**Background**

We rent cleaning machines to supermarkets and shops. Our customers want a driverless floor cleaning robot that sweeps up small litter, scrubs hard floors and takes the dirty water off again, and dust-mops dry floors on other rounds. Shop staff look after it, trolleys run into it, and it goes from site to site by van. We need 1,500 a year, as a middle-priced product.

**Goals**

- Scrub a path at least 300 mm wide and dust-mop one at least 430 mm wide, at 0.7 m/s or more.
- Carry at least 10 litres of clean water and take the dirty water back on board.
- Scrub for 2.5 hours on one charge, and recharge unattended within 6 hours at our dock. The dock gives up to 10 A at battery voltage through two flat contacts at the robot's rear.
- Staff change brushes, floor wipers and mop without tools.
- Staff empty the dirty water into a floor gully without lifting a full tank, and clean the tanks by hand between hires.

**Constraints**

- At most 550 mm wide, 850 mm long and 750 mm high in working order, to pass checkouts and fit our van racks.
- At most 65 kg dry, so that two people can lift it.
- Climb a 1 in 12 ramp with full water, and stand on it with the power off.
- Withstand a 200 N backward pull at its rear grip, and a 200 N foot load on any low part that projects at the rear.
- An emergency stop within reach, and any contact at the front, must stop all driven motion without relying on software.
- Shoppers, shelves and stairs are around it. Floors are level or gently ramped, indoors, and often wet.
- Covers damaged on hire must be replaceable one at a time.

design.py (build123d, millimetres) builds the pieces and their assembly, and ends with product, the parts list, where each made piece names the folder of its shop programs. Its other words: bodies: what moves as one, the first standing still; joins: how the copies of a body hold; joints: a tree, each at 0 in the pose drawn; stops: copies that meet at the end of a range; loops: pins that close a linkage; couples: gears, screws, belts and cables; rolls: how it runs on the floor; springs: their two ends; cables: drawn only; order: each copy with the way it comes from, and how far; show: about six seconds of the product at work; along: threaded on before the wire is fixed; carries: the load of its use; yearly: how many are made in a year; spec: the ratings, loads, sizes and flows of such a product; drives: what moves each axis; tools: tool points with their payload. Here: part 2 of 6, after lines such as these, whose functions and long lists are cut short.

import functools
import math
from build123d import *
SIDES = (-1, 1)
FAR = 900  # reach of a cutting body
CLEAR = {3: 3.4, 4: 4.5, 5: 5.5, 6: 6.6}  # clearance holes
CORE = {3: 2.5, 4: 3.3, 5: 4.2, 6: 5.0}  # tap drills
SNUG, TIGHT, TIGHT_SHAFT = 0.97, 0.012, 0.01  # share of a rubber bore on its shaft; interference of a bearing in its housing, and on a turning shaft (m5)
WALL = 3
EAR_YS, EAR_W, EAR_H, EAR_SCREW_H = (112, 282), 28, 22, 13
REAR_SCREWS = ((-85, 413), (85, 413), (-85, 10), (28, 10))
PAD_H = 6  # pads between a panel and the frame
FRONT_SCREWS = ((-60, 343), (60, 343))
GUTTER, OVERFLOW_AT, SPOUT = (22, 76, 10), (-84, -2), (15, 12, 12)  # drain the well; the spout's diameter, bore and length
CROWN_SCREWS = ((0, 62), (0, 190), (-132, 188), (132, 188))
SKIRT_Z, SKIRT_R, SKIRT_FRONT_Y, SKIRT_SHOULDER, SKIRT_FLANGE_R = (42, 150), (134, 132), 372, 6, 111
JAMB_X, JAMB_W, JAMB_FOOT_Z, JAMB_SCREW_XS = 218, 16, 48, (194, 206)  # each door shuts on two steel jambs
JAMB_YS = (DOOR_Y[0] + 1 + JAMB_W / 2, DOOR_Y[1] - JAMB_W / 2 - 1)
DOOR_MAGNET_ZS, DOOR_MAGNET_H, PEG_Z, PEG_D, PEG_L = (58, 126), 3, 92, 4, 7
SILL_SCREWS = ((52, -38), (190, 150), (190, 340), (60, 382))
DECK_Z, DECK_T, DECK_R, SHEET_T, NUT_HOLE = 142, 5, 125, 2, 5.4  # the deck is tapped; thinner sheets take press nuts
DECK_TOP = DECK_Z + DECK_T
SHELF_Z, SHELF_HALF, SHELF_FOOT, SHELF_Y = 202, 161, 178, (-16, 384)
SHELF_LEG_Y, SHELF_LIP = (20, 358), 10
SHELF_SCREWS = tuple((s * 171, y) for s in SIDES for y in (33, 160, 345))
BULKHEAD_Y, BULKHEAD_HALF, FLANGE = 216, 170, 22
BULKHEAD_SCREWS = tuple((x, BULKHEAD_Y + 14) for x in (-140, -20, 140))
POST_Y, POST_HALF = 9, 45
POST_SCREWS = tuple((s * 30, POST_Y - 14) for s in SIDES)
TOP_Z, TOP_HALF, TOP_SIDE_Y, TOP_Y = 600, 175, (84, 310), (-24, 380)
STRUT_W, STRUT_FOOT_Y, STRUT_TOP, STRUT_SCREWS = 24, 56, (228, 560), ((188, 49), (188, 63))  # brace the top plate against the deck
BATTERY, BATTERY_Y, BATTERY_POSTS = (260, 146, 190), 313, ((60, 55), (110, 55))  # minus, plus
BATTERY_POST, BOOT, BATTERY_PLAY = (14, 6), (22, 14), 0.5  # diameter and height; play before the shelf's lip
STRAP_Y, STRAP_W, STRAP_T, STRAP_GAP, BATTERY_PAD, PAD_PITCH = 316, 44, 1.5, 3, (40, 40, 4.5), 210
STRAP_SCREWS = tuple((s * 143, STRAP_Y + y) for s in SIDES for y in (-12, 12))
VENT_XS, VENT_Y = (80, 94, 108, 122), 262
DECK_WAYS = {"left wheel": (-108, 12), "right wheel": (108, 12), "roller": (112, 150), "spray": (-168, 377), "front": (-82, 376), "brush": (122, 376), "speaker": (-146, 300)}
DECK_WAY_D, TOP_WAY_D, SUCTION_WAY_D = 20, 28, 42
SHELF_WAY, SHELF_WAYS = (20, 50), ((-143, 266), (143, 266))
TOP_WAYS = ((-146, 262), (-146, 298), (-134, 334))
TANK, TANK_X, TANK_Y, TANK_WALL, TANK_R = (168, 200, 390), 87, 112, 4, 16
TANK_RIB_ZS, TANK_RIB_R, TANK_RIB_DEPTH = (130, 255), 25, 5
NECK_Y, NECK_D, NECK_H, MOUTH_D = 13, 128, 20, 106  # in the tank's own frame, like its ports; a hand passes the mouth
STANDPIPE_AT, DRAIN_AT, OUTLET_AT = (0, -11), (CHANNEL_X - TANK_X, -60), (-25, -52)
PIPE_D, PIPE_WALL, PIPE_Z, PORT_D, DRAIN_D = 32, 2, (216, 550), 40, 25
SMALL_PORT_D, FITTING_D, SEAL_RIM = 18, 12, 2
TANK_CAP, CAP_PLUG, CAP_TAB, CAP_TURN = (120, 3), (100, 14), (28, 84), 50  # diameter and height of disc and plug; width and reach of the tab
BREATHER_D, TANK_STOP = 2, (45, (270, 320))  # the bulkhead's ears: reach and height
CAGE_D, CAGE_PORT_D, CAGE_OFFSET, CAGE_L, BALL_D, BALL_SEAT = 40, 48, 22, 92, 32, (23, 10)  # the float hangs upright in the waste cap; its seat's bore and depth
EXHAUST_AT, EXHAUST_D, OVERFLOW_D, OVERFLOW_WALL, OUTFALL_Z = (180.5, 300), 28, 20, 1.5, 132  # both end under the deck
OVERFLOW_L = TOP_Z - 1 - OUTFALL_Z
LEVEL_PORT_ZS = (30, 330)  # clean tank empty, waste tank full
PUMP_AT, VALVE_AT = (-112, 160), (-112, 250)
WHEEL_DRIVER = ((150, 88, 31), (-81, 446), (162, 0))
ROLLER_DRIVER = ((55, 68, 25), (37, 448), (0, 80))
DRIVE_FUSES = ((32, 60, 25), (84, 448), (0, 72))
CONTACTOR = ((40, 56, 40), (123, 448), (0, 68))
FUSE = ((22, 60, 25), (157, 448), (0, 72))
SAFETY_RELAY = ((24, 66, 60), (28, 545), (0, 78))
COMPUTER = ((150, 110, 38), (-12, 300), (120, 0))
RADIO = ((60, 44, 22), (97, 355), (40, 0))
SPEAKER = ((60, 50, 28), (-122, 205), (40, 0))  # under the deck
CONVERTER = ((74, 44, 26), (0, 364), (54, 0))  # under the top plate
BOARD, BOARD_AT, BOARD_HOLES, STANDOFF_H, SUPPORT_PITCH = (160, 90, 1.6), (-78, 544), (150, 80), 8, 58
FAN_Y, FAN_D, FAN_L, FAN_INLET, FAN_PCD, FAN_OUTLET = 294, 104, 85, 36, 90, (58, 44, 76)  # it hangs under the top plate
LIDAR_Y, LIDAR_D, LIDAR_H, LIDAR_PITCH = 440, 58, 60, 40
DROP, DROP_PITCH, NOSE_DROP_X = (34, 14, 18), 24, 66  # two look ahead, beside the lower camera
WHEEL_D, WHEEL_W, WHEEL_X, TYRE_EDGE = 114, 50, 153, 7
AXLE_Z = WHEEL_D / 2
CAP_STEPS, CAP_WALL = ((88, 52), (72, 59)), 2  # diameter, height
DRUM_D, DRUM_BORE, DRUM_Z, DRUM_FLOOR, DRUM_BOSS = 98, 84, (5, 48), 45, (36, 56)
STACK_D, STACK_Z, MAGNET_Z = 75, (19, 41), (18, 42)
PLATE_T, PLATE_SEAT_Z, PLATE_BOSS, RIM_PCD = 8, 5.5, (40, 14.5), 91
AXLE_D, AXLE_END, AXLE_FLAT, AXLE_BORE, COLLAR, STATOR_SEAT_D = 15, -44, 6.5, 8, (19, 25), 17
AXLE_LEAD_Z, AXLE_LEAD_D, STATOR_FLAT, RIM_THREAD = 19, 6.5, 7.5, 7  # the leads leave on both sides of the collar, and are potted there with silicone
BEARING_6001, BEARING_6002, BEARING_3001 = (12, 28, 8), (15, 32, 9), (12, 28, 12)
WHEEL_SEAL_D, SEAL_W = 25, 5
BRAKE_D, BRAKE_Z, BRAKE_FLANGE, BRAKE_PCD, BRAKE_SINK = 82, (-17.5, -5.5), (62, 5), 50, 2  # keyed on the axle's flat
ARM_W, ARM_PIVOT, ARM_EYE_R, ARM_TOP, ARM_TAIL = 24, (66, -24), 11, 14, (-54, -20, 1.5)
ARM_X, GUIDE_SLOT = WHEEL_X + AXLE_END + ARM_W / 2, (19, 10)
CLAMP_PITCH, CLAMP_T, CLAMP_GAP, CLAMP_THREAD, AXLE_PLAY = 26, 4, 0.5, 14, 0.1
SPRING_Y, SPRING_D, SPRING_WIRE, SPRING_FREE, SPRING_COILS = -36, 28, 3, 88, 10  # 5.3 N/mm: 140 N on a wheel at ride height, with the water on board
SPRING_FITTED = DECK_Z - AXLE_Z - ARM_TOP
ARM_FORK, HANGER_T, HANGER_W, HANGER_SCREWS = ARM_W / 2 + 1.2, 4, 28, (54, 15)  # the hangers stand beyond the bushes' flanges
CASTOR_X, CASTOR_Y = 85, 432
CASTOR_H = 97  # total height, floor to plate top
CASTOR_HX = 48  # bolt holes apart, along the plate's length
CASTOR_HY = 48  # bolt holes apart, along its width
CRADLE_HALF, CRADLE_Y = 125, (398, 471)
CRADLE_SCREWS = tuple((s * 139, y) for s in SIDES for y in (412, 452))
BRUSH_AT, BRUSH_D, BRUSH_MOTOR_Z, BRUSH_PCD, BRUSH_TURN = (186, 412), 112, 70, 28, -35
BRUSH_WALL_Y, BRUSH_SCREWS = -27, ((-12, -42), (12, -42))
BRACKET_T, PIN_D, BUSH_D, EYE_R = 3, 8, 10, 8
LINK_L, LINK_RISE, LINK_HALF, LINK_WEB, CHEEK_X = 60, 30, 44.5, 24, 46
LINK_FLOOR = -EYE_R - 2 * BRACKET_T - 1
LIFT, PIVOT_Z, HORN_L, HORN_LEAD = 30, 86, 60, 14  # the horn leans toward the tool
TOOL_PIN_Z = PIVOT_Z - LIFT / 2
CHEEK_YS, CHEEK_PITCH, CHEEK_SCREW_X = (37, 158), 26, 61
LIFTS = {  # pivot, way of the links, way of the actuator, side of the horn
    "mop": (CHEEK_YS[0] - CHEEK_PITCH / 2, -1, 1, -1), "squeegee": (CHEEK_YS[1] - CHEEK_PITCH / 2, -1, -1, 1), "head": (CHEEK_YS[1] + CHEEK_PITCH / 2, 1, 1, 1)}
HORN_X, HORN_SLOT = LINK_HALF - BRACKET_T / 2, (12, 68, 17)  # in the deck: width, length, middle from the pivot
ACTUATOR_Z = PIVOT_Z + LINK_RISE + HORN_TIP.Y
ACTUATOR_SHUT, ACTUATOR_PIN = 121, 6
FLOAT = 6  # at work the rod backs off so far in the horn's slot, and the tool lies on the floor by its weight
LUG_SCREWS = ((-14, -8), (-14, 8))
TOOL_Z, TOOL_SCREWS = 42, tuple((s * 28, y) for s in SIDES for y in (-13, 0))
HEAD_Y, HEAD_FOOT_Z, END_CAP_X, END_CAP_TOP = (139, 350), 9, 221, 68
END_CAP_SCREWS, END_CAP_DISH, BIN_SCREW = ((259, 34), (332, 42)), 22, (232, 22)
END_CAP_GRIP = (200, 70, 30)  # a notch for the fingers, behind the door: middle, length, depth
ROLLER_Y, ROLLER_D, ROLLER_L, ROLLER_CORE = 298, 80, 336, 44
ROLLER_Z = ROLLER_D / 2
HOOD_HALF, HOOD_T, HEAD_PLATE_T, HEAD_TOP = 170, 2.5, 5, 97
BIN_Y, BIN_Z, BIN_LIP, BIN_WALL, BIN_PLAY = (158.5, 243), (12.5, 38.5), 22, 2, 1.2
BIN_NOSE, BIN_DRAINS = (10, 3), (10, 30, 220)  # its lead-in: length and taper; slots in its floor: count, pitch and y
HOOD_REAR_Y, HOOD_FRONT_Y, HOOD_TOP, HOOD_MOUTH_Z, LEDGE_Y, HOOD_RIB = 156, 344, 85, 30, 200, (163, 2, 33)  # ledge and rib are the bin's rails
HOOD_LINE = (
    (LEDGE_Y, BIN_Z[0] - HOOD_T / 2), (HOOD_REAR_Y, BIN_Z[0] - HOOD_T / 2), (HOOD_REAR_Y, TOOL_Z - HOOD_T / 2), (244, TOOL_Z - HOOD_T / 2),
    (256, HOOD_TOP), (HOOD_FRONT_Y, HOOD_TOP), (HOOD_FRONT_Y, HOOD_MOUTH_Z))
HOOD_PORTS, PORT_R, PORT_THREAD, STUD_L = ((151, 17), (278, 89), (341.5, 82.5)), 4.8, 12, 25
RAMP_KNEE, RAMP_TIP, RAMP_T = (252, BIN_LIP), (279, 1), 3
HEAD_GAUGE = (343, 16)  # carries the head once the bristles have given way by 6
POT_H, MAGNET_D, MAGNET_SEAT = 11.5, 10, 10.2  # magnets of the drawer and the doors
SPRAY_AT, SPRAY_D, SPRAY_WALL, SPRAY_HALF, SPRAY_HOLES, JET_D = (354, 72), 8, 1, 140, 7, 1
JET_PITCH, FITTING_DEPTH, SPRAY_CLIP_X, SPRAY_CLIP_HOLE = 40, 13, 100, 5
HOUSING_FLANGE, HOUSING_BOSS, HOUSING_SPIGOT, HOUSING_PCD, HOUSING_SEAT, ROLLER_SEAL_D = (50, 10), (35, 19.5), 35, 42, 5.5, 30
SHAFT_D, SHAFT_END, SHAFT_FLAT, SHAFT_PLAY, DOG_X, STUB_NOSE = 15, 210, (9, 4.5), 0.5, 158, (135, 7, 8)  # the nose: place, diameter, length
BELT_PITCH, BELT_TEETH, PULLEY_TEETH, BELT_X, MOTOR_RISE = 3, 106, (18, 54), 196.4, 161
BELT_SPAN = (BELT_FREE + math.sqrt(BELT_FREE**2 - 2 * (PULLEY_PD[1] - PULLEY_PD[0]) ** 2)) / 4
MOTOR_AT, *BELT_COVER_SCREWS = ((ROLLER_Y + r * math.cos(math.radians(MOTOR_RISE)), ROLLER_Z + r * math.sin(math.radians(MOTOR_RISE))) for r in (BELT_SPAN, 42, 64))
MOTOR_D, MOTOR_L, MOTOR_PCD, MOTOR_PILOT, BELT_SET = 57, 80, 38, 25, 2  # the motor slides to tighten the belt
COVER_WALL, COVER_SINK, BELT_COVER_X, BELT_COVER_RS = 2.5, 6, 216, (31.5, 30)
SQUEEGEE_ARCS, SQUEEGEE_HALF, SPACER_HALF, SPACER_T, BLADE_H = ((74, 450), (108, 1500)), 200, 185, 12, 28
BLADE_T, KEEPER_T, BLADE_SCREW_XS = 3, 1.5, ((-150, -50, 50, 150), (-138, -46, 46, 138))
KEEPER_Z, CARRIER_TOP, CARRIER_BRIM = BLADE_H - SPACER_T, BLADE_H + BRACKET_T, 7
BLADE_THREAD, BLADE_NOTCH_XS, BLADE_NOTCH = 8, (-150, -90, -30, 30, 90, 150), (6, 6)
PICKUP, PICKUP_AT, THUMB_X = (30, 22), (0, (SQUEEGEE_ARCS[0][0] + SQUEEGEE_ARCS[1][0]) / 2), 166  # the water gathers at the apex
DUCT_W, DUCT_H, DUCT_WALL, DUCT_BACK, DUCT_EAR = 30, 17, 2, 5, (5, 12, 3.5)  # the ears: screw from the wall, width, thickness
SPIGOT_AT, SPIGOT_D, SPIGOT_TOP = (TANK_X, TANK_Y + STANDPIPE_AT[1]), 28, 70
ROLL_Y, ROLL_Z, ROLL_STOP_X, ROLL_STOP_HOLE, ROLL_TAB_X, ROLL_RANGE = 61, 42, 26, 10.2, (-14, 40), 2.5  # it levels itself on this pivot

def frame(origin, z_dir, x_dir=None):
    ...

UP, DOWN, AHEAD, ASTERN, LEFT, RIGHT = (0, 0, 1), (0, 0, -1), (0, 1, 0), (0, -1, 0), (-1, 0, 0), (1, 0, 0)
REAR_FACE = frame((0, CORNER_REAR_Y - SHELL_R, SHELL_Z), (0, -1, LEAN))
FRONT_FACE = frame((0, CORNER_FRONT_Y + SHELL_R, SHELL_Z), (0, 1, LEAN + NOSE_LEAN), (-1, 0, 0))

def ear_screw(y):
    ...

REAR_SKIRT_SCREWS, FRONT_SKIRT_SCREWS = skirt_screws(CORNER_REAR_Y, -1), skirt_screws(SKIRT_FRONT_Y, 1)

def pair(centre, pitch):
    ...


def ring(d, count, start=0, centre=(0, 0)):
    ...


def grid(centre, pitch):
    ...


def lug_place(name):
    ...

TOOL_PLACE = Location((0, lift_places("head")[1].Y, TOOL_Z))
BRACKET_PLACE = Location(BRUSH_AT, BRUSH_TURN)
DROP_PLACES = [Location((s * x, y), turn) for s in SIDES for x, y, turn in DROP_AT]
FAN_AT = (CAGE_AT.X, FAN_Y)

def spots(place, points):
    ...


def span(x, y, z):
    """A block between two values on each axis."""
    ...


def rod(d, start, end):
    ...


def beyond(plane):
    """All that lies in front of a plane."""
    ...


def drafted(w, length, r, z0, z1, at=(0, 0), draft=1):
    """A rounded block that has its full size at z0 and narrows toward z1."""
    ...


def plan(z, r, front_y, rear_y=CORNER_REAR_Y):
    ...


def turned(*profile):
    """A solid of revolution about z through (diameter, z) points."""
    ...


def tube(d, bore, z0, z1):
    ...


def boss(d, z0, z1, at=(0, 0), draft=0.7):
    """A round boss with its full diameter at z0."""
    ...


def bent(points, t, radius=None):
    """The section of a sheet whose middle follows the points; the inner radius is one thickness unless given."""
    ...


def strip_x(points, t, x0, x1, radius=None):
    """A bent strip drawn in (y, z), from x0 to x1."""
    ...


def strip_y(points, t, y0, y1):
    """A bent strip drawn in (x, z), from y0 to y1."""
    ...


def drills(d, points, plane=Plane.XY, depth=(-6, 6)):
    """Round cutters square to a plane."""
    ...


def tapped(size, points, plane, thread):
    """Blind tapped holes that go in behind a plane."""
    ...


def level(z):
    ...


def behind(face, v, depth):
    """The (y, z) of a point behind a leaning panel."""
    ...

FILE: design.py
# Frame
def make_deck():
    top = level(DECK_TOP)
    with BuildPart() as deck:
        with BuildSketch(level(DECK_Z)):
            _, w, length, r, x, y = plan(DECK_Z, DECK_R, SKIRT_FRONT_Y)
            with Locations((x, y)):
                RectangleRounded(w, length, r)
            with Locations(*[(hand * (HORN_X - 2), y + way * HORN_SLOT[2]) for y, way, _, hand in LIFTS.values()]):
                RectangleRounded(*HORN_SLOT[:2], 3, mode=Mode.SUBTRACT)
            with Locations(*[(x, VENT_Y) for x in VENT_XS]):  # air for the electrics
                SlotOverall(70, 8, rotation=90, mode=Mode.SUBTRACT)
            pipes = ((*SPIGOT_AT, SUCTION_WAY_D), (*EXHAUST_AT, EXHAUST_D + 5), (*OVERFLOW_AT, OVERFLOW_D + 4))
            for x, y, d in (*((*at, DECK_WAY_D) for at in DECK_WAYS.values()), *pipes, (0, LIDAR_Y, LIDAR_D + 6)):
                with Locations((x, y)):
                    Circle(d / 2, mode=Mode.SUBTRACT)
        extrude(amount=DECK_T)
        add(drills(4, [*REAR_SKIRT_SCREWS, *FRONT_SKIRT_SCREWS, *SILL_SPOTS, *LUG_SPOTS, *PUMP_SCREWS, *VALVE_SCREWS, *JAMB_SPOTS, *STRUT_SPOTS], top), mode=Mode.SUBTRACT)
        add(drills(5, [*SHELF_SCREWS, *CHEEK_SPOTS, *ARM_SPOTS, *CRADLE_SCREWS, *BRUSH_SPOTS], top), mode=Mode.SUBTRACT)
        add(drills(6, GUIDE_SPOTS, top), mode=Mode.SUBTRACT)
        add(drills(CLEAR[3], DROP_SCREWS, top) + drills(CLEAR[4], pair(*SPEAKER[1:]), top), mode=Mode.SUBTRACT)
    return deck.part


SILL_SPOTS, STRUT_SPOTS = ([(s * x, y) for s in SIDES for x, y in screws] for screws in (SILL_SCREWS, STRUT_SCREWS))
JAMB_SPOTS = [(s * x, y) for s in SIDES for y in JAMB_YS for x in JAMB_SCREW_XS]
LUG_SPOTS = [p for n in LIFTS for p in spots(lug_place(n), LUG_SCREWS)]
CHEEK_SPOTS = [p for y in CHEEK_YS for p in grid((0, y), (2 * CHEEK_SCREW_X, CHEEK_PITCH))]
ARM_SPOTS = [p for s in SIDES for p in grid((s * ARM_X, ARM_PIVOT[0]), HANGER_SCREWS)]
GUIDE_SPOTS = [(s * ARM_X, SPRING_Y) for s in SIDES]
BRUSH_SPOTS = spots(BRACKET_PLACE, BRUSH_SCREWS)
PUMP_SCREWS, VALVE_SCREWS = pair(PUMP_AT, (56, 0)), pair(VALVE_AT, (40, 0))
DROP_HOLES = pair((0, 0), (DROP_PITCH, 0))
DROP_SCREWS = [p for place in DROP_PLACES for p in spots(place, DROP_HOLES)]
FLANGE_DEPTH = WALL + PAD_H + SHEET_T / 2  # middle of a flange behind a panel


def flange_corner(face, z):
    """Where a sheet whose middle lies at z turns down behind a panel."""
    return behind(face, (z - behind(face, 0, FLANGE_DEPTH)[1]) / face.y_dir.Z, FLANGE_DEPTH)


def make_shelf():
    mid, foot, leg = SHELF_Z - SHEET_T / 2, DECK_TOP + SHEET_T / 2, SHELF_HALF - SHEET_T / 2
    lip = BATTERY_Y + BATTERY[1] / 2 + BATTERY_PLAY + SHEET_T / 2
    with BuildPart() as shelf:
        add(strip_y([(-SHELF_FOOT, foot), (-leg, foot), (-leg, mid), (leg, mid), (leg, foot), (SHELF_FOOT, foot)], SHEET_T, *SHELF_LEG_Y))
        add(span((-TANK_X - 45, TANK_X + 45), SHELF_Y, (SHELF_Z - SHEET_T, SHELF_Z)))
        add(strip_x([(0, mid), flange_corner(REAR_FACE, mid), behind(REAR_FACE, 1, FLANGE_DEPTH)], SHEET_T, -96, 42))
        add(strip_x([(BATTERY_Y, mid), (lip, mid), (lip, mid + SHELF_LIP)], SHEET_T, -100, 100))
        with BuildSketch(level(SHELF_Z)):
            with Locations((TANK_X - 3, 40)):  # drain elbow and standpipe
                RectangleRounded(58, 180, 12)
            with Locations((-TANK_X + OUTLET_AT[0], TANK_Y + OUTLET_AT[1] + 8)):
                RectangleRounded(34, 56, 12)
            with Locations(*SHELF_WAYS):
                RectangleRounded(*SHELF_WAY, 6)
            with Locations(OVERFLOW_AT):
                Circle(OVERFLOW_D / 2 + 0.5)
        extrude(amount=-SHEET_T, mode=Mode.SUBTRACT)
        notches = (((-FAR, FAR), STRUT_FOOT_Y, STRUT_W / 2 + 4), ((0, FAR), EXHAUST_AT[1], EXHAUST_D / 2 + 8))  # clear of the struts and the exhaust
        add([span(x, (y - half, y + half), (DECK_Z, DECK_TOP + 12)) for x, y, half in notches], mode=Mode.SUBTRACT)
        add(drills(CLEAR[5], SHELF_SCREWS, level(DECK_TOP)), mode=Mode.SUBTRACT)
        add(drills(CLEAR[4], [*BULKHEAD_SCREWS, *POST_SCREWS], level(SHELF_Z)), mode=Mode.SUBTRACT)
        add(drills(NUT_HOLE, STRAP_SCREWS, level(SHELF_Z)) + drills(NUT_HOLE, REAR_SCREWS[2:], REAR_FACE.offset(-FLANGE_DEPTH), (-2, 2)), mode=Mode.SUBTRACT)
    return shelf.part


def upright(y, way, half):
    """A wall between shelf and top plate, with a flange at each end."""
    low, high, y = SHELF_Z + SHEET_T / 2, TOP_Z - 1.5 * SHEET_T, y + way * SHEET_T / 2
    return strip_x([(y + way * (FLANGE - 1), low), (y, low), (y, high), (y + way * (FLANGE - 1), high)], SHEET_T, -half, half)


BULKHEAD_UNITS = (WHEEL_DRIVER, ROLLER_DRIVER, DRIVE_FUSES, CONTACTOR, FUSE, SAFETY_RELAY)
TOP_UNITS = (COMPUTER, RADIO, CONVERTER)
FAN_SCREWS = ring(FAN_PCD, 4, 45, FAN_AT)
BULKHEAD_SPOTS = [p for _, at, pitch in BULKHEAD_UNITS for p in pair(at, pitch)]
TOP_SPOTS = [p for _, at, pitch in TOP_UNITS for p in pair(at, pitch)]


def make_bulkhead():
    back = Plane.XZ.offset(-BULKHEAD_Y)
    with BuildPart() as wall:
        add(upright(BULKHEAD_Y, 1, BULKHEAD_HALF))
        (reach, (z0, z1)), x, y = TANK_STOP, BULKHEAD_HALF + 1.5 * SHEET_T, BULKHEAD_Y + SHEET_T / 2
        extrude(level(z0) * bent([(-x, y - reach), (-x, y), (x, y), (x, y - reach)], SHEET_T), z1 - z0, dir=UP)  # ears that keep the tanks from sliding outward
        add(drills(NUT_HOLE, BULKHEAD_SPOTS, back) + drills(4.2, grid(BOARD_AT, BOARD_HOLES), back), mode=Mode.SUBTRACT)
        for z in (SHELF_Z, TOP_Z - SHEET_T):
            add(drills(NUT_HOLE, BULKHEAD_SCREWS, level(z)), mode=Mode.SUBTRACT)
    return wall.part


def make_rear_post():
    with BuildPart() as post:
        add(upright(POST_Y, -1, POST_HALF))
        for z in (SHELF_Z, TOP_Z - SHEET_T):
            add(drills(NUT_HOLE, POST_SCREWS, level(z)), mode=Mode.SUBTRACT)
    return post.part


def make_top_plate():
    mid, side = TOP_Z - SHEET_T / 2, TOP_HALF - SHEET_T / 2
    with BuildPart() as plate:
        with BuildSketch(level(TOP_Z)) as outline:
            with Locations((0, sum(TOP_Y) / 2)):
                Rectangle(2 * TOP_HALF - 10, TOP_Y[1] - TOP_Y[0])
            chamfer(outline.vertices(), 45)
        extrude(amount=-SHEET_T)
        add(strip_y([(-side, 545), (-side, mid), (side, mid), (side, 545)], SHEET_T, *TOP_SIDE_Y))
        for x, v in REAR_SCREWS[:2]:
            add(strip_x([(0, mid), flange_corner(REAR_FACE, mid), behind(REAR_FACE, v - 10, FLANGE_DEPTH)], SHEET_T, x - 11, x + 11))
        add(strip_x([(TOP_Y[1] - 9, mid), flange_corner(FRONT_FACE, mid), behind(FRONT_FACE, FRONT_SCREWS[0][1] - 10, FLANGE_DEPTH)], SHEET_T, -75, 75))
        top = level(TOP_Z)
        add(drills(NECK_D + 2, [(s * TANK_X, TANK_Y + NECK_Y) for s in SIDES], top), mode=Mode.SUBTRACT)
        add(drills(TOP_WAY_D, TOP_WAYS, top) + drills(FAN_INLET + 2, [FAN_AT], top) + drills(OVERFLOW_D + 1, [OVERFLOW_AT], top), mode=Mode.SUBTRACT)
        add(drills(CLEAR[4], [*BULKHEAD_SCREWS, *POST_SCREWS, *TOP_SPOTS, *FAN_SCREWS], top) + drills(NUT_HOLE, CROWN_SCREWS, top), mode=Mode.SUBTRACT)
        add(drills(NUT_HOLE, [STRUT_TOP, *(tuple(ear_screw(y))[1:] for y in EAR_YS)], Plane.YZ, (-FAR, FAR)), mode=Mode.SUBTRACT)
        add(drills(NUT_HOLE, REAR_SCREWS[:2], REAR_FACE.offset(-FLANGE_DEPTH), (-2, 2)) + drills(NUT_HOLE, FRONT_SCREWS, FRONT_FACE.offset(-FLANGE_DEPTH), (-2, 2)), mode=Mode.SUBTRACT)
    return plate.part


def make_right_strut():
    x, half, knee = TOP_HALF + BRACKET_T / 2, STRUT_W / 2 + 1, Vector(STRUT_FOOT_Y, DECK_TOP + 22)
    way = Vector(STRUT_TOP) - knee
    with BuildPart() as strut:
        add(strip_y([(STRUT_SCREWS[0][0] + 8, DECK_TOP + BRACKET_T / 2), (x, DECK_TOP + BRACKET_T / 2), (x, knee.Y)], BRACKET_T, knee.X - half, knee.X + half))
        with BuildSketch(Plane.YZ.offset(TOP_HALF)):
            SlotCenterPoint(knee + way / 2, STRUT_TOP, STRUT_W)
            with Locations(STRUT_TOP):
                Circle(CLEAR[4] / 2, mode=Mode.SUBTRACT)
        extrude(amount=BRACKET_T)
        add(drills(CLEAR[4], STRUT_SCREWS, level(DECK_TOP)), mode=Mode.SUBTRACT)
    return strut.part


def make_left_strut():
    with BuildPart() as strut:
        add(mirror(make_right_strut(), Plane.YZ, mode=Mode.PRIVATE))
    return strut.part


def make_door_jamb():
    x, z = JAMB_X - BRACKET_T / 2, DECK_Z - BRACKET_T / 2
    with BuildPart() as jamb:
        add(strip_y([(x, JAMB_FOOT_Z), (x, z), (JAMB_SCREW_XS[0] - 7, z)], BRACKET_T, -JAMB_W / 2, JAMB_W / 2))
        fillet(jamb.edges().filter_by(Axis.X).group_by(Axis.Z)[0], 5)
        add(drills(CLEAR[4], [(at, 0) for at in JAMB_SCREW_XS], level(z)) + drills(PEG_D + 0.6, [(0, PEG_Z)], Plane.YZ.offset(x)), mode=Mode.SUBTRACT)
    return jamb.part


def make_battery_strap():
    half, foot, top = BATTERY[0] / 2 + 1.5, STRAP_T / 2, BATTERY[2] + STRAP_GAP + STRAP_T / 2
    with BuildPart() as strap:
        add(strip_y([(-half - 20, foot), (-half, foot), (-half, top), (half, top), (half, foot), (half + 20, foot)], STRAP_T, -STRAP_W / 2, STRAP_W / 2))
        add(drills(CLEAR[4], [(x, y - STRAP_Y) for x, y in STRAP_SCREWS]), mode=Mode.SUBTRACT)
    return strap.part


CASTOR_SPOTS = [p for s in SIDES for p in grid((s * CASTOR_X, CASTOR_Y), (CASTOR_HY, CASTOR_HX))]
LIDAR_SCREWS = pair((0, LIDAR_Y), (LIDAR_PITCH, 0))


def make_castor_cradle():
    floor, foot, wall = CASTOR_H + BRACKET_T / 2, DECK_Z - BRACKET_T / 2, CRADLE_HALF - BRACKET_T / 2
    with BuildPart() as cradle:
        add(strip_y([(-wall - 25, foot), (-wall, foot), (-wall, floor), (wall, floor), (wall, foot), (wall + 25, foot)], BRACKET_T, *CRADLE_Y))
        add(drills(CLEAR[6], CASTOR_SPOTS, level(floor)) + drills(CLEAR[4], LIDAR_SCREWS, level(floor)), mode=Mode.SUBTRACT)
        add(drills(CLEAR[5], CRADLE_SCREWS, level(foot)), mode=Mode.SUBTRACT)
    return cradle.part


def make_brush_bracket():
    floor, foot = BRUSH_MOTOR_Z - BRACKET_T / 2, DECK_Z - BRACKET_T / 2
    with BuildPart() as bracket:
        add(strip_x([(BRUSH_WALL_Y - 25, foot), (BRUSH_WALL_Y, foot), (BRUSH_WALL_Y, floor), (21, floor)], BRACKET_T, -21, 21))
        fillet(bracket.edges().filter_by(Axis.Z).group_by(Axis.Y)[-1], 10)
        add(drills(12.5, [(0, 0)], level(floor)) + drills(CLEAR[3], ring(BRUSH_PCD, 4, 45), level(floor)), mode=Mode.SUBTRACT)
        add(drills(CLEAR[5], BRUSH_SCREWS, level(foot)), mode=Mode.SUBTRACT)
    return bracket.part


# Tanks
def tank_body(inset=0):
    w, length, h = TANK
    with BuildPart() as body:
        add(span((inset - w / 2, w / 2 - inset), (inset - length / 2, length / 2 - inset), (inset, h - inset)))
        fillet(body.edges(), TANK_R - inset)
        add(rod(NECK_D - 2 * inset, (0, NECK_Y, h - TANK_R), (0, NECK_Y, h + NECK_H - inset)))
        fillet(body.edges(Select.NEW), 3 + inset)
        fillet(body.edges().group_by(Axis.Z)[-1], 6 - inset)
        out = TANK_RIB_R - TANK_RIB_DEPTH
        for s in SIDES:  # stiffening flutes in the broad sides
            add([rod(2 * (TANK_RIB_R + inset), (s * (w / 2 + out), -length, z), (s * (w / 2 + out), length, z)) for z in TANK_RIB_ZS], mode=Mode.SUBTRACT)
    return body.part


@functools.cache
def tank():
    with BuildPart() as shell:
        add(tank_body())
        add(tank_body(TANK_WALL), mode=Mode.SUBTRACT)
        add(drills(MOUTH_D, [(0, NECK_Y)], level(TANK[2] + NECK_H)), mode=Mode.SUBTRACT)
    return shell.part


def make_clean_tank():
    with BuildPart() as part:
        add(tank())
        add(drills(SMALL_PORT_D, [OUTLET_AT]) + drills(SMALL_PORT_D, [(0, LEVEL_PORT_ZS[0])], Plane.YZ.offset(-TANK[0] / 2)), mode=Mode.SUBTRACT)
    return part.part


def make_waste_tank():
    with BuildPart() as part:
        add(tank())
        add(drills(PORT_D, [STANDPIPE_AT]) + drills(DRAIN_D, [DRAIN_AT]), mode=Mode.SUBTRACT)
        add(drills(SMALL_PORT_D, [(0, LEVEL_PORT_ZS[1])], Plane.YZ.offset(TANK[0] / 2)), mode=Mode.SUBTRACT)
    return part.part


def cap_moulding():
    """A disc with a tab to peel it off by; its plug carries a lip seal."""
    (d, t), (plug, length), (w, reach) = TANK_CAP, CAP_PLUG, CAP_TAB
    with BuildPart() as cap:
        with BuildSketch() as disc:
            Circle(d / 2)
            SlotCenterPoint((0, (w / 2 - reach) / 2), (0, 0), w)
            fillet(disc.vertices().filter_by_position(Axis.Y, -d / 2, -d / 4), 8)
        extrude(amount=t)
        add(turned((plug, 0), (plug - 0.3, 1 - length), (plug - 2, -length), (plug - 3.6, -length), (plug - 4, 0)))
    return cap.part


def make_clean_cap():
    with BuildPart() as cap:
        add(cap_moulding())
        add(drills(BREATHER_D, [(0, 0)]), mode=Mode.SUBTRACT)  # air follows the water in
    return cap.part


def make_waste_cap():
    with BuildPart() as cap:
        add(cap_moulding())
        add(drills(CAGE_PORT_D, [(0, CAGE_OFFSET)]), mode=Mode.SUBTRACT)
    return cap.part


def make_standpipe():
    with BuildPart() as pipe:
        add(tube(PIPE_D, PIPE_D - 2 * PIPE_WALL, 0, PIPE_Z[1] - PIPE_Z[0]))
    return pipe.part


def make_overflow_pipe():
    with BuildPart() as pipe:
        add(tube(OVERFLOW_D, OVERFLOW_D - 2 * OVERFLOW_WALL, 0, OVERFLOW_L))
    return pipe.part


def axle_profile():
    seat, shoulder, end = PLATE_BOSS[1], DRUM_FLOOR - 0.2, DRUM_FLOOR + BEARING_6001[2]  # with end play, so that the rim screws don't load the bearings
    return [(AXLE_D - 1, AXLE_END), (AXLE_D, AXLE_END + 0.5), (AXLE_D, seat), (COLLAR[0], seat), COLLAR, (STATOR_SEAT_D, COLLAR[1]), (STATOR_SEAT_D, shoulder - 1), (STATOR_SEAT_D - 2, shoulder), (BEARING_6001[0], shoulder), (BEARING_6001[0], end - 0.5), (BEARING_6001[0] - 1, end)]


def make_axle():
    profile = axle_profile()
    with BuildPart() as axle:
        add(turned((0, AXLE_END), *profile, (0, profile[-1][1])))
        add(rod(AXLE_BORE, (0, 0, AXLE_END), (0, 0, AXLE_LEAD_Z + 4)), mode=Mode.SUBTRACT)  # the cable runs inside
        add(rod(AXLE_LEAD_D, (-AXLE_D, 0, AXLE_LEAD_Z), (AXLE_D, 0, AXLE_LEAD_Z)), mode=Mode.SUBTRACT)
        add(span((AXLE_FLAT, AXLE_D), (-AXLE_D, AXLE_D), (AXLE_END, BRAKE_Z[1])), mode=Mode.SUBTRACT)  # keys the arm and the brake
        add(span((STATOR_FLAT, AXLE_D), (-AXLE_D, AXLE_D), (COLLAR[1], FAR)), mode=Mode.SUBTRACT)  # keys the stator
    return axle.part


def drum_profiles():
    """Outside from the boss to the mouth, and inside from the mouth to the floor."""
    (z0, z1), (boss_d, boss_z), seat, floor = DRUM_Z, DRUM_BOSS, BEARING_6001[1] - TIGHT, DRUM_FLOOR + BEARING_6001[2]
    outside = [(boss_d - 2, boss_z), (boss_d, boss_z - 1), (boss_d, z1), (DRUM_D - 2, z1), (DRUM_D, z1 - 1), (DRUM_D, z0)]
    inside = [(DRUM_BORE + 1, z0), (DRUM_BORE, z0 + 0.5), (DRUM_BORE, MAGNET_Z[1]), (DRUM_BORE - 6, MAGNET_Z[1]), (DRUM_BORE - 6, DRUM_FLOOR), (seat + 1, DRUM_FLOOR), (seat, DRUM_FLOOR + 0.5), (seat, floor), (22, floor), (22, boss_z)]
    return outside, inside


def make_drum():
    outside, inside = drum_profiles()
    with BuildPart() as drum:
        add(turned(*outside, *inside))
        add(tapped(3, ring(RIM_PCD, 6), frame((0, 0, DRUM_Z[0]), DOWN), RIM_THREAD), mode=Mode.SUBTRACT)
    return drum.part


def end_plate_profiles():
    (boss_d, boss_z), seat, spigot = PLATE_BOSS, BEARING_6002[1] - TIGHT, DRUM_BORE - 0.05
    outside = [(boss_d - 1, boss_z), (boss_d, boss_z - 0.5), (boss_d, PLATE_T), (spigot - 1, PLATE_T), (spigot, PLATE_T - 0.5), (spigot, DRUM_Z[0]), (DRUM_D - 0.5, DRUM_Z[0]), (DRUM_D - 0.5, 0)]
    inside = [(seat + 1, boss_z), (seat, boss_z - 0.5), (seat, PLATE_SEAT_Z), (WHEEL_SEAL_D, PLATE_SEAT_Z), (WHEEL_SEAL_D, 0)]
    return outside, inside


def make_end_plate():
    outside, inside = end_plate_profiles()
    with BuildPart() as plate:
        add(turned(*outside, *inside[::-1]))
        add(drills(CLEAR[3], ring(RIM_PCD, 6)) + drills(3, ring(BRAKE_PCD, 3), depth=(0, PLATE_T)), mode=Mode.SUBTRACT)
    return plate.part


def make_tyre():
    with BuildPart() as tyre:
        add(tube(WHEEL_D, DRUM_D, 0, WHEEL_W))
        fillet(tyre.edges().filter_by(GeomType.CIRCLE).sort_by(SortBy.RADIUS)[-2:], TYRE_EDGE)
    return tyre.part


def hub_cap_body(inset=0):
    (rim_d, rim_z), (disc_d, disc_z) = CAP_STEPS
    foot, less = DRUM_Z[1] - inset, 2 * inset
    return turned((0, foot), (rim_d - less, foot), (rim_d - 1 - less, rim_z - inset), (disc_d + 1 - less, rim_z - inset), (disc_d - less, disc_z - 2 - inset / 2), (disc_d - 4 - inset, disc_z - inset), (0, disc_z - inset))


def make_hub_cap():
    with BuildPart() as cap:
        add(hub_cap_body())
        add(hub_cap_body(CAP_WALL), mode=Mode.SUBTRACT)
    return cap.part


def arm_outline():
    tail, heel, under = ARM_TAIL
    sole, knee, pivot = CLAMP_GAP - AXLE_FLAT, CLAMP_PITCH / 2 + 9, Vector(ARM_PIVOT)

    def touch(z, way):
        """Where a flank from the knee meets the eye."""
        away = Vector(knee, z) - pivot
        return pivot + away.normalized().rotate(Axis.Z, way * math.degrees(math.acos(ARM_EYE_R / away.length))) * ARM_EYE_R

    with BuildSketch() as outline:
        with BuildLine():
            Polyline(touch(ARM_TOP, -1), (knee, ARM_TOP), (tail, ARM_TOP), (tail, under), (heel, under), (heel, sole), (knee, sole), touch(sole, 1))
            ThreePointArc(touch(sole, 1), pivot + Vector(ARM_EYE_R, 0), touch(ARM_TOP, -1))
        make_face()
        fillet([outline.vertices().sort_by_distance(at)[0] for at in ((heel, under), (knee, sole), (knee, ARM_TOP))], 5.5)
        with Locations((0, -AXLE_D / 2 - AXLE_PLAY / 2)):
            SlotCenterToCenter(AXLE_D, AXLE_D + AXLE_PLAY, rotation=90, mode=Mode.SUBTRACT)
    return outline.sketch


def make_swing_arm():
    with BuildPart() as arm:
        extrude(Plane.YZ * arm_outline(), ARM_W / 2, both=True)
        add(drills(BUSH_D, [ARM_PIVOT], Plane.YZ, (-ARM_W, ARM_W)), mode=Mode.SUBTRACT)
        with BuildSketch(Plane((0, SPRING_Y, ARM_TOP))):  # the spring's guide passes here
            SlotOverall(*GUIDE_SLOT, rotation=90)
        extrude(amount=ARM_TAIL[2] - ARM_TOP - 1, mode=Mode.SUBTRACT)
        add(tapped(5, pair((0, 0), (0, CLAMP_PITCH)), frame((0, 0, CLAMP_GAP - AXLE_FLAT), DOWN), CLAMP_THREAD), mode=Mode.SUBTRACT)
    return arm.part


def make_axle_clamp():
    with BuildPart() as plate:
        with BuildSketch():
            RectangleRounded(ARM_W, CLAMP_PITCH + 14, 3)
            with Locations(*pair((0, 0), (0, CLAMP_PITCH))):
                Circle(CLEAR[5] / 2, mode=Mode.SUBTRACT)
        extrude(amount=-CLAMP_T)
    return plate.part


def make_arm_hanger():
    """One stands on each side of an arm; its origin is on the pivot, in the arm's middle."""
    leg, top, half = ARM_FORK + HANGER_T / 2, DECK_Z - AXLE_Z - ARM_PIVOT[1], HANGER_W / 2
    with BuildPart() as hanger:
        add(strip_y([(leg, -11), (leg, top - HANGER_T / 2), (HANGER_SCREWS[0] / 2 + 8, top - HANGER_T / 2)], HANGER_T, -half, half))
        with BuildSketch(Plane.YZ) as outline:
            Polygon((-10, -10), (10, -10), (half, top - 20), (half, top), (-half, top), (-half, top - 20), align=None)
            fillet(outline.vertices().group_by(Axis.Y)[0], 8)
            Circle(PIN_D / 2 + 0.05, mode=Mode.SUBTRACT)
        extrude(amount=HANGER_SCREWS[0], both=True, mode=Mode.INTERSECT)
        add(drills(CLEAR[5], grid((0, 0), HANGER_SCREWS)[2:], level(top)), mode=Mode.SUBTRACT)
    return hanger.part


def make_wheel_spring():
    with BuildPart() as spring:
        add(tube(SPRING_D, SPRING_D - 2 * SPRING_WIRE, 0, SPRING_FITTED))
    return spring.part


# Lifts
def pin_holes(points):
    return drills(PIN_D + 0.1, points, Plane.YZ, (-FAR, FAR))


def make_cheek():
    x, half = CHEEK_X + BRACKET_T / 2, CHEEK_PITCH / 2 + 12
    with BuildPart() as cheek:
        add(strip_y([(x, PIVOT_Z - 11), (x, DECK_Z - BRACKET_T / 2), (CHEEK_SCREW_X + 9, DECK_Z - BRACKET_T / 2)], BRACKET_T, -half, half))
        fillet(cheek.edges().filter_by(Axis.X).group_by(Axis.Z)[0], 8)
        add(pin_holes(grid((0, PIVOT_Z + LINK_RISE / 2), (CHEEK_PITCH, LINK_RISE))), mode=Mode.SUBTRACT)
        add(drills(CLEAR[5], pair((CHEEK_SCREW_X, 0), (0, CHEEK_PITCH)), level(DECK_Z)), mode=Mode.SUBTRACT)
    return cheek.part


def link(horn):
    """A channel with an eye at each end of both flanks; the pivot is the x axis. horn is the side that carries one, or 0."""
    web = LINK_FLOOR + BRACKET_T / 2
    with BuildPart() as part:
        add(strip_y([(-HORN_X, 0), (-HORN_X, web), (HORN_X, web), (HORN_X, 0)], BRACKET_T, (LINK_L - LINK_WEB) / 2, (LINK_L + LINK_WEB) / 2))
        for s in SIDES:
            with BuildSketch(Plane.YZ.offset(s * HORN_X)):
                SlotCenterPoint((LINK_L / 2, 0), (0, 0), 2 * EYE_R)
                if s == horn:
                    SlotCenterPoint((HORN_LEAD / 2, HORN_L / 2), (0, 0), 2 * EYE_R)
                    with Locations((HORN_LEAD + FLOAT, HORN_L)):
                        SlotCenterToCenter(2 * FLOAT, 2 * EYE_R)
                        SlotCenterToCenter(2 * FLOAT - 0.3, ACTUATOR_PIN + 0.4, mode=Mode.SUBTRACT)
                with Locations((0, 0), (LINK_L, 0)):
                    Circle(BUSH_D / 2, mode=Mode.SUBTRACT)
            extrude(amount=BRACKET_T / 2, both=True)
    return part.part


def make_link():
    return link(horn=0)


def make_crank():
    return link(horn=1)


def make_squeegee_crank():
    return link(horn=-1)


def tool_fork(floor, y0, y1, t=BRACKET_T):
    """A channel that stands on z = 0, which is at the height floor, and takes both pins of a lift."""
    x, pin = CHEEK_X + t / 2, TOOL_PIN_Z - floor
    top = pin + LINK_RISE + EYE_R
    with BuildPart() as fork:
        add(strip_y([(-x, top), (-x, t / 2), (x, t / 2), (x, top)], t, y0, y1))
        fillet(fork.edges().filter_by(Axis.X).group_by(Axis.Z)[-1], 6)
        add(pin_holes([(0, pin), (0, pin + LINK_RISE)]), mode=Mode.SUBTRACT)
    return fork.part


def make_tool_bracket():
    with BuildPart() as bracket:
        add(tool_fork(TOOL_Z, -20, 10))
        add(drills(CLEAR[4], TOOL_SCREWS), mode=Mode.SUBTRACT)
    return bracket.part


def make_actuator_lug():
    pin = ACTUATOR_Z - DECK_TOP
    with BuildPart() as lug:
        add(strip_y([(-22, BRACKET_T / 2), (0, BRACKET_T / 2), (0, pin + 7)], BRACKET_T, -14, 14))
        with BuildSketch(Plane.YZ):
            Polygon((-14, 0), (14, 0), (14, 14), (6, pin - 8), (6, pin + 7), (-6, pin + 7), (-6, pin - 8), (-14, 14), align=None)
            with Locations((0, pin)):
                Circle(ACTUATOR_PIN / 2 + 0.05, mode=Mode.SUBTRACT)
        extrude(amount=30, both=True, mode=Mode.INTERSECT)
        add(drills(CLEAR[4], LUG_SCREWS), mode=Mode.SUBTRACT)
    return lug.part


# Brush head
HEAD_PLATE_X = HOOD_HALF + HEAD_PLATE_T
ROLLER_AT = (ROLLER_Y, ROLLER_Z)

HOOD_FACE, SPRAY_CLIPS = frame((0, HOOD_FRONT_Y + HOOD_T / 2, SPRAY_AT[1]), AHEAD), pair((0, 0), (2 * SPRAY_CLIP_X, 0))


def hood_section():
    with BuildSketch() as section:
        add(bent(HOOD_LINE, HOOD_T, 2))
        y, t, z = HOOD_RIB
        with Locations((y, z)):
            Rectangle(t, TOOL_Z - 1 - z, align=(Align.CENTER, Align.MIN))
        with Locations(*HOOD_PORTS):
            Circle(PORT_R)
            Circle(CORE[5] / 2, mode=Mode.SUBTRACT)
    return section.sketch


def make_hood():
    with BuildPart() as hood:
        extrude(Plane.YZ * hood_section(), HOOD_HALF, both=True)
        for s in SIDES:
            add(drills(5, HOOD_PORTS, Plane.YZ.offset(s * HOOD_HALF), (-PORT_THREAD, PORT_THREAD)), mode=Mode.SUBTRACT)
        add(drills(4, spots(TOOL_PLACE, TOOL_SCREWS), level(TOOL_Z), (1, -HOOD_T - 1)), mode=Mode.SUBTRACT)
        add(drills(SPRAY_CLIP_HOLE, SPRAY_CLIPS, HOOD_FACE, (1, -HOOD_T - 1)), mode=Mode.SUBTRACT)
    return hood.part


def head_plate(top, d, spots):
    """Drawn flat: x is the robot's y, and y its z."""
    y0, y1 = HEAD_Y
    with BuildPart() as plate:
        with BuildSketch() as sketch:
            Polygon((y0, HEAD_FOOT_Z), (y1, HEAD_FOOT_Z), (y1, HEAD_TOP), *top, align=None)
            fillet(sketch.vertices(), 6)
        extrude(amount=HEAD_PLATE_T)
        add(drills(HOUSING_SPIGOT + 0.2, [ROLLER_AT]) + drills(3, ring(HOUSING_PCD, 4, 45, ROLLER_AT)), mode=Mode.SUBTRACT)
        add(drills(CLEAR[5], HOOD_PORTS) + drills(6, [HEAD_GAUGE]) + drills(d, spots), mode=Mode.SUBTRACT)
    return plate.part


def make_left_head_plate():
    """Two thumb nuts hold it; it comes off with the idle stub, and frees the roller."""
    (y0, y1), top, (y, z) = BIN_Y, BIN_Z[1] + BIN_PLAY, RAMP_KNEE
    with BuildPart() as plate:
        add(head_plate([(262, HEAD_TOP), (240, END_CAP_TOP), (HEAD_Y[0], END_CAP_TOP)], MAGNET_SEAT, END_CAP_SCREWS))
        with BuildSketch():  # the bin and its ramp pass here
            Polygon((y0 - BIN_PLAY, 0), (RAMP_TIP[0] + 5, 0), (y + 2, z + 2), (y1 + BIN_PLAY, top), (y0 - BIN_PLAY, top), align=None)
        extrude(amount=HEAD_PLATE_T, mode=Mode.SUBTRACT)
    return plate.part


def make_right_head_plate():
    with BuildPart() as plate:
        add(head_plate([(250, HEAD_TOP), (216, 107), (168, 107), (HEAD_Y[0], 56)], 4, BELT_COVER_SCREWS))
        with BuildSketch():
            for d, points in ((MOTOR_PILOT + 0.4, [MOTOR_AT]), (CLEAR[4], ring(MOTOR_PCD, 4, 45 + MOTOR_RISE, MOTOR_AT))):
                with Locations(*points):
                    SlotCenterToCenter(BELT_SET, d, rotation=MOTOR_RISE)
        extrude(amount=HEAD_PLATE_T, mode=Mode.SUBTRACT)
    return plate.part


def housing_profiles():
    """From the plate's inner face outward: a seal, then a bearing against the lip."""
    (flange_d, flange_z), (boss_d, length), seat = HOUSING_FLANGE, HOUSING_BOSS, BEARING_3001[1] - TIGHT
    floor = HOUSING_SEAT + BEARING_3001[2]
    near = [(HOUSING_SPIGOT - 1, 0), (HOUSING_SPIGOT, 0.5), (HOUSING_SPIGOT, HEAD_PLATE_T), (flange_d, HEAD_PLATE_T)]
    far = [(boss_d - 1, length), (boss_d, length - 0.5), (boss_d, flange_z), (flange_d, flange_z)]
    inside = [(ROLLER_SEAL_D + 1, 0), (ROLLER_SEAL_D, 0.5), (ROLLER_SEAL_D, SEAL_W), (seat + 1, SEAL_W), (seat, HOUSING_SEAT), (seat, floor), (23, floor), (23, length)]
    return near, far, inside


def make_bearing_housing():
    near, far, inside = housing_profiles()
    with BuildPart() as housing:
        add(turned(*near, *far[::-1], *inside[::-1]))
        add(drills(CLEAR[3], ring(HOUSING_PCD, 4, 45), depth=(0, HOUSING_FLANGE[1])), mode=Mode.SUBTRACT)
    return housing.part


def stub_profiles(driven):
    """The outer end and the nose that finds the roller's socket, each from its tip."""
    shoulder, d, (nose, nose_d, nose_l) = HOOD_HALF + HOUSING_SEAT, BEARING_3001[0], STUB_NOSE
    tip, tight = shoulder + BEARING_3001[2], d + TIGHT_SHAFT
    end = [(9, SHAFT_END), (10, SHAFT_END - 0.5), (10, tip + 2.5), (d - 1, tip + 2.5), (tight, tip + 2)] if driven else [(d - 1, tip), (tight, tip - 0.5)]
    return [*end, (tight, shoulder), (SHAFT_D - 1, shoulder), (SHAFT_D, shoulder - 1)], [(nose_d, nose), (SHAFT_D, nose + nose_l)]


def stub(driven):
    end, nose = stub_profiles(driven)
    return turned((0, nose[0][1]), *nose, *end[::-1], (0, end[0][1]))


def make_idle_stub():
    with BuildPart() as shaft:
        add(stub(driven=False))
    return shaft.part


def make_drive_stub():
    with BuildPart() as shaft:
        add(stub(driven=True))
        add(rod(4, (-SHAFT_D, 0, DOG_X), (SHAFT_D, 0, DOG_X)), mode=Mode.SUBTRACT)
        add(span((SHAFT_FLAT[1], SHAFT_D), (-SHAFT_D, SHAFT_D), (SHAFT_END - SHAFT_FLAT[0], SHAFT_END)), mode=Mode.SUBTRACT)  # flat for the pulley's screw
    return shaft.part


def spray_spots():
    return [(k - (SPRAY_HOLES - 1) / 2) * JET_PITCH for k in range(SPRAY_HOLES)]


def make_spray_bar():
    with BuildPart() as bar:
        add(tube(SPRAY_D, SPRAY_D - 2 * SPRAY_WALL, -SPRAY_HALF, SPRAY_HALF))
        add([rod(JET_D, (0, 0, z), (SPRAY_D, 0, z)) for z in spray_spots()], mode=Mode.SUBTRACT)
    return bar.part


def end_cap_body(inset=0):
    """Stands on the left head plate: x is the robot's -y, and y its z."""
    (y0, y1), high = HEAD_Y, END_CAP_TOP - HEAD_FOOT_Z
    with BuildPart() as body:
        add(drafted(y1 - y0 - 2 * inset, high - 2 * inset, 6.5 - inset, -inset, END_CAP_X - HEAD_PLATE_X - inset, (-(y0 + y1) / 2, HEAD_FOOT_Z + high / 2), 0.7))
        fillet(body.edges().group_by(Axis.Z)[-1], 3.2 - inset)
    return body.part


def cover(body, screws, height, foot=0):
    """A cup with a pillar for each screw, whose head lies sunk in the top."""
    with BuildPart() as part:
        add(body())
        add(body(COVER_WALL), mode=Mode.SUBTRACT)
        add([boss(9.6, height - 1, foot, at) for at in screws] + [boss(13, height - 1, height - COVER_SINK - 2.5, at, 2) for at in screws])
        add([boss(5.4, height, -1, at, 0.55) for at in screws] + [boss(9, height + 1, height - COVER_SINK, at) for at in screws], mode=Mode.SUBTRACT)
    return part.part


END_CAP_H, END_CAP_SPOTS = END_CAP_X - HEAD_PLATE_X, [(-y, z) for y, z in END_CAP_SCREWS]


def end_cap_dish(grow=0):
    return boss(END_CAP_DISH + 2 * grow, END_CAP_H + 1 - grow, END_CAP_H - COVER_SINK - grow, END_CAP_SPOTS[0], 10)


def end_cap_grip():
    y, length, depth = END_CAP_GRIP
    return drafted(length, 16, 4, -1, depth, (-y, END_CAP_TOP + 2), 2)


def make_end_cap():
    with BuildPart() as cap:
        add([cover(end_cap_body, END_CAP_SPOTS, END_CAP_H, POT_H), end_cap_dish(COVER_WALL - 0.3)])
        add([end_cap_dish(), end_cap_grip(), boss(5.4, END_CAP_H, -1, END_CAP_SPOTS[0], 0.55)], mode=Mode.SUBTRACT)
        add(drills(CLEAR[3], [(-BIN_SCREW[0], BIN_SCREW[1])], level(END_CAP_H)), mode=Mode.SUBTRACT)
    return cap.part


def belt_cover_body(inset=0):
    height, rise = BELT_COVER_X - HEAD_PLATE_X, math.radians(MOTOR_RISE)
    with BuildPart() as body:
        for z in (-inset, height - inset):
            big, small = (r - inset - 0.013 * z for r in BELT_COVER_RS)
            a = math.acos((big - small) / BELT_SPAN)
            rim = lambda centre, r, angle: (centre[0] + r * math.cos(rise + angle), centre[1] + r * math.sin(rise + angle))
            with BuildSketch(level(z)):
                with BuildLine():
                    rear = ThreePointArc(*(rim(ROLLER_AT, big, t) for t in (a, math.pi, -a)))
                    front = ThreePointArc(*(rim(MOTOR_AT, small, t) for t in (-a, 0, a)))
                    Line(rear @ 1, front @ 0)
                    Line(front @ 1, rear @ 0)
                make_face()
        loft(ruled=True)
        fillet(body.edges().group_by(Axis.Z)[-1], 3.2 - inset)
    return body.part


def make_belt_cover():
    return cover(belt_cover_body, BELT_COVER_SCREWS, BELT_COVER_X - HEAD_PLATE_X)


BIN_X = (COVER_WALL + 0.05 - END_CAP_X, HOOD_HALF - 1)


def bin_body(inset=0):
    """Its nose tapers on both sides and below, so that a blind push finds the rails."""
    (x0, x1), (y0, y1), (z0, z1), (length, taper) = BIN_X, BIN_Y, BIN_Z, BIN_NOSE
    with BuildPart() as body:
        with BuildSketch(level(z1 + inset)) as outline:
            Polygon((x0, y0), (x1 - length, y0), (x1, y0 + taper), (x1, y1 - taper), (x1 - length, y1), (x0, y1), align=None)
            fillet(outline.vertices(), 4)
            if inset:
                offset(amount=-inset)
        extrude(amount=z0 - z1, taper=1)
        add(beyond(frame((x1 - length, 0, z0), (taper / length, 0, -1), AHEAD).offset(-inset)), mode=Mode.SUBTRACT)
    return body.part


def bin_opening():
    """The roller throws the litter in over the front lip; the nose passes under the hood's rib."""
    nose, top, low = BIN_X[1] - BIN_NOSE[0], BIN_Z[1], HOOD_RIB[2] - 1.5
    with BuildPart() as cut:
        with BuildSketch(Plane.XZ.offset(6 - BIN_Y[1])):
            Polygon((4 - HOOD_HALF, BIN_LIP), (nose - 2, BIN_LIP), (nose, top), (2 - HOOD_HALF, top), align=None)
        extrude(amount=FAR, dir=AHEAD)
        with BuildSketch(Plane.XZ):
            Polygon((nose - 15, top), (nose, low), (FAR, low), (FAR, top), align=None)
        extrude(amount=FAR, dir=AHEAD)
    return cut.part


def bin_moulding():
    count, pitch, y = BIN_DRAINS
    with BuildPart() as tray:
        add(bin_body())
        add([bin_body(BIN_WALL), bin_opening()], mode=Mode.SUBTRACT)
        with BuildSketch(Plane((0, y, BIN_Z[0]))):  # the scrub water drains ahead of the squeegee
            with GridLocations(pitch, 0, count, 1):
                SlotOverall(24, 2, rotation=90)
        extrude(amount=BIN_WALL, mode=Mode.SUBTRACT)
    return tray.part


def make_litter_bin():
    with BuildPart() as tray:
        add(bin_moulding())
        add(drills(CLEAR[3], [BIN_SCREW], Plane.YZ.offset(BIN_X[0])), mode=Mode.SUBTRACT)
    return tray.part


# Squeegee
def squeegee_face(arc, x, out=0):
    """A frame on the rear (0) or front (1) face of the spacer at x, moved outward by out."""
    apex, r = SQUEEGEE_ARCS[arc]
    away = Vector(x, -math.sqrt(r * r - x * x), 0) / r
    normal = away * (1 - 2 * arc)
    return Plane(Vector(0, apex + r, BLADE_H - SPACER_T / 2) + away * r + normal * out, Vector(-normal.Y, normal.X, 0), normal)


def squeegee_arc(arc, out, half=SQUEEGEE_HALF):
    return [tuple(squeegee_face(arc, x, out).origin)[:2] for x in (-half, 0, half)]


def curved_strip(arcs, z0, z1):
    with BuildPart() as strip:
        with BuildSketch(level(z0)):
            with BuildLine():
                for points in arcs:
                    ThreePointArc(*points)
                for k in (0, 2):
                    Line(arcs[0][k], arcs[1][k])
            make_face()
        extrude(amount=z1 - z0, dir=UP)
    return strip.part


THUMB_SPOTS = [(s * THUMB_X, sum(squeegee_face(arc, THUMB_X).origin.Y for arc in (0, 1)) / 2) for s in SIDES]
BLADE_SEATS = [(arc, x) for arc in (0, 1) for x in BLADE_SCREW_XS[arc]]


def pickup():
    with BuildPart() as cut:
        with BuildSketch(Plane((*PICKUP_AT, 0))):
            SlotOverall(*PICKUP)
        extrude(amount=CARRIER_TOP)
    return cut.part


def curved_spacer():
    with BuildPart() as spacer:
        add(curved_strip([squeegee_arc(arc, 0, SPACER_HALF) for arc in (0, 1)], KEEPER_Z, BLADE_H))
        add([pickup(), *drills(5, THUMB_SPOTS, level(BLADE_H), (1, -SPACER_T - 1))], mode=Mode.SUBTRACT)
    return spacer.part


def make_squeegee_spacer():
    with BuildPart() as spacer:
        add(curved_spacer())
        add([hole for arc, x in BLADE_SEATS for hole in tapped(4, [(0, 0)], squeegee_face(arc, x), BLADE_THREAD)], mode=Mode.SUBTRACT)
    return spacer.part


def squeegee_strip(arc, out, t, z0):
    with BuildPart() as strip:
        add(curved_strip([squeegee_arc(arc, out), squeegee_arc(arc, out + t)], z0, BLADE_H))
        add([drills(CLEAR[4], [(0, 0)], squeegee_face(arc, x))[0] for x in BLADE_SCREW_XS[arc]], mode=Mode.SUBTRACT)
    return strip.part


def make_rear_blade():
    return squeegee_strip(0, 0, BLADE_T, 0)


def make_front_blade():
    with BuildPart() as blade:
        add(squeegee_strip(1, 0, BLADE_T, 0))
        for x in BLADE_NOTCH_XS:  # water and air come in here
            with Locations(squeegee_face(1, x) * Location((0, SPACER_T / 2 - BLADE_H))):
                Box(BLADE_NOTCH[0], 2 * BLADE_NOTCH[1], 10, mode=Mode.SUBTRACT)
    return blade.part


def make_rear_keeper():
    return squeegee_strip(0, BLADE_T, KEEPER_T, KEEPER_Z)


def make_front_keeper():
    return squeegee_strip(1, BLADE_T, KEEPER_T, KEEPER_Z)


DUCT_WAY = Vector(SPIGOT_AT) - Vector(PICKUP_AT)
DUCT_PLACE = Plane((*PICKUP_AT, CARRIER_TOP), DUCT_WAY, UP).location
DUCT_SCREWS = [(-DUCT_BACK - DUCT_W / 2 - DUCT_EAR[0], 0), (DUCT_WAY.length + DUCT_W / 2 + DUCT_EAR[0], 0)]
ROLL_SPOTS = [(0, ROLL_Z), (ROLL_STOP_X, ROLL_Z)]  # the pivot, and the stop that plays in a hole of the fork


def duct_body(inset=0):
    """From the apex along x to the spigot of the suction hose."""
    w, length = DUCT_W - 2 * inset, DUCT_WAY.length
    with BuildPart() as body:
        add(drafted(length + DUCT_BACK + w, w, w / 2 - 0.2, -inset, DUCT_H - inset, ((length - DUCT_BACK) / 2, 0)))
        add(boss(SPIGOT_D + 0.2 - 2 * inset, DUCT_H - inset - 1, SPIGOT_TOP - CARRIER_TOP + inset, (length, 0), 0.6))
    return body.part


def make_suction_duct():
    _, w, t = DUCT_EAR
    with BuildPart() as duct:
        add(duct_body())
        with BuildSketch():
            SlotCenterPoint((Vector(DUCT_SCREWS[0]) + Vector(DUCT_SCREWS[1])) / 2, DUCT_SCREWS[0], w)
            with Locations(*DUCT_SCREWS):
                Circle(CLEAR[4] / 2, mode=Mode.SUBTRACT)
        extrude(amount=t)
        add(duct_body(DUCT_WALL), mode=Mode.SUBTRACT)
    return duct.part
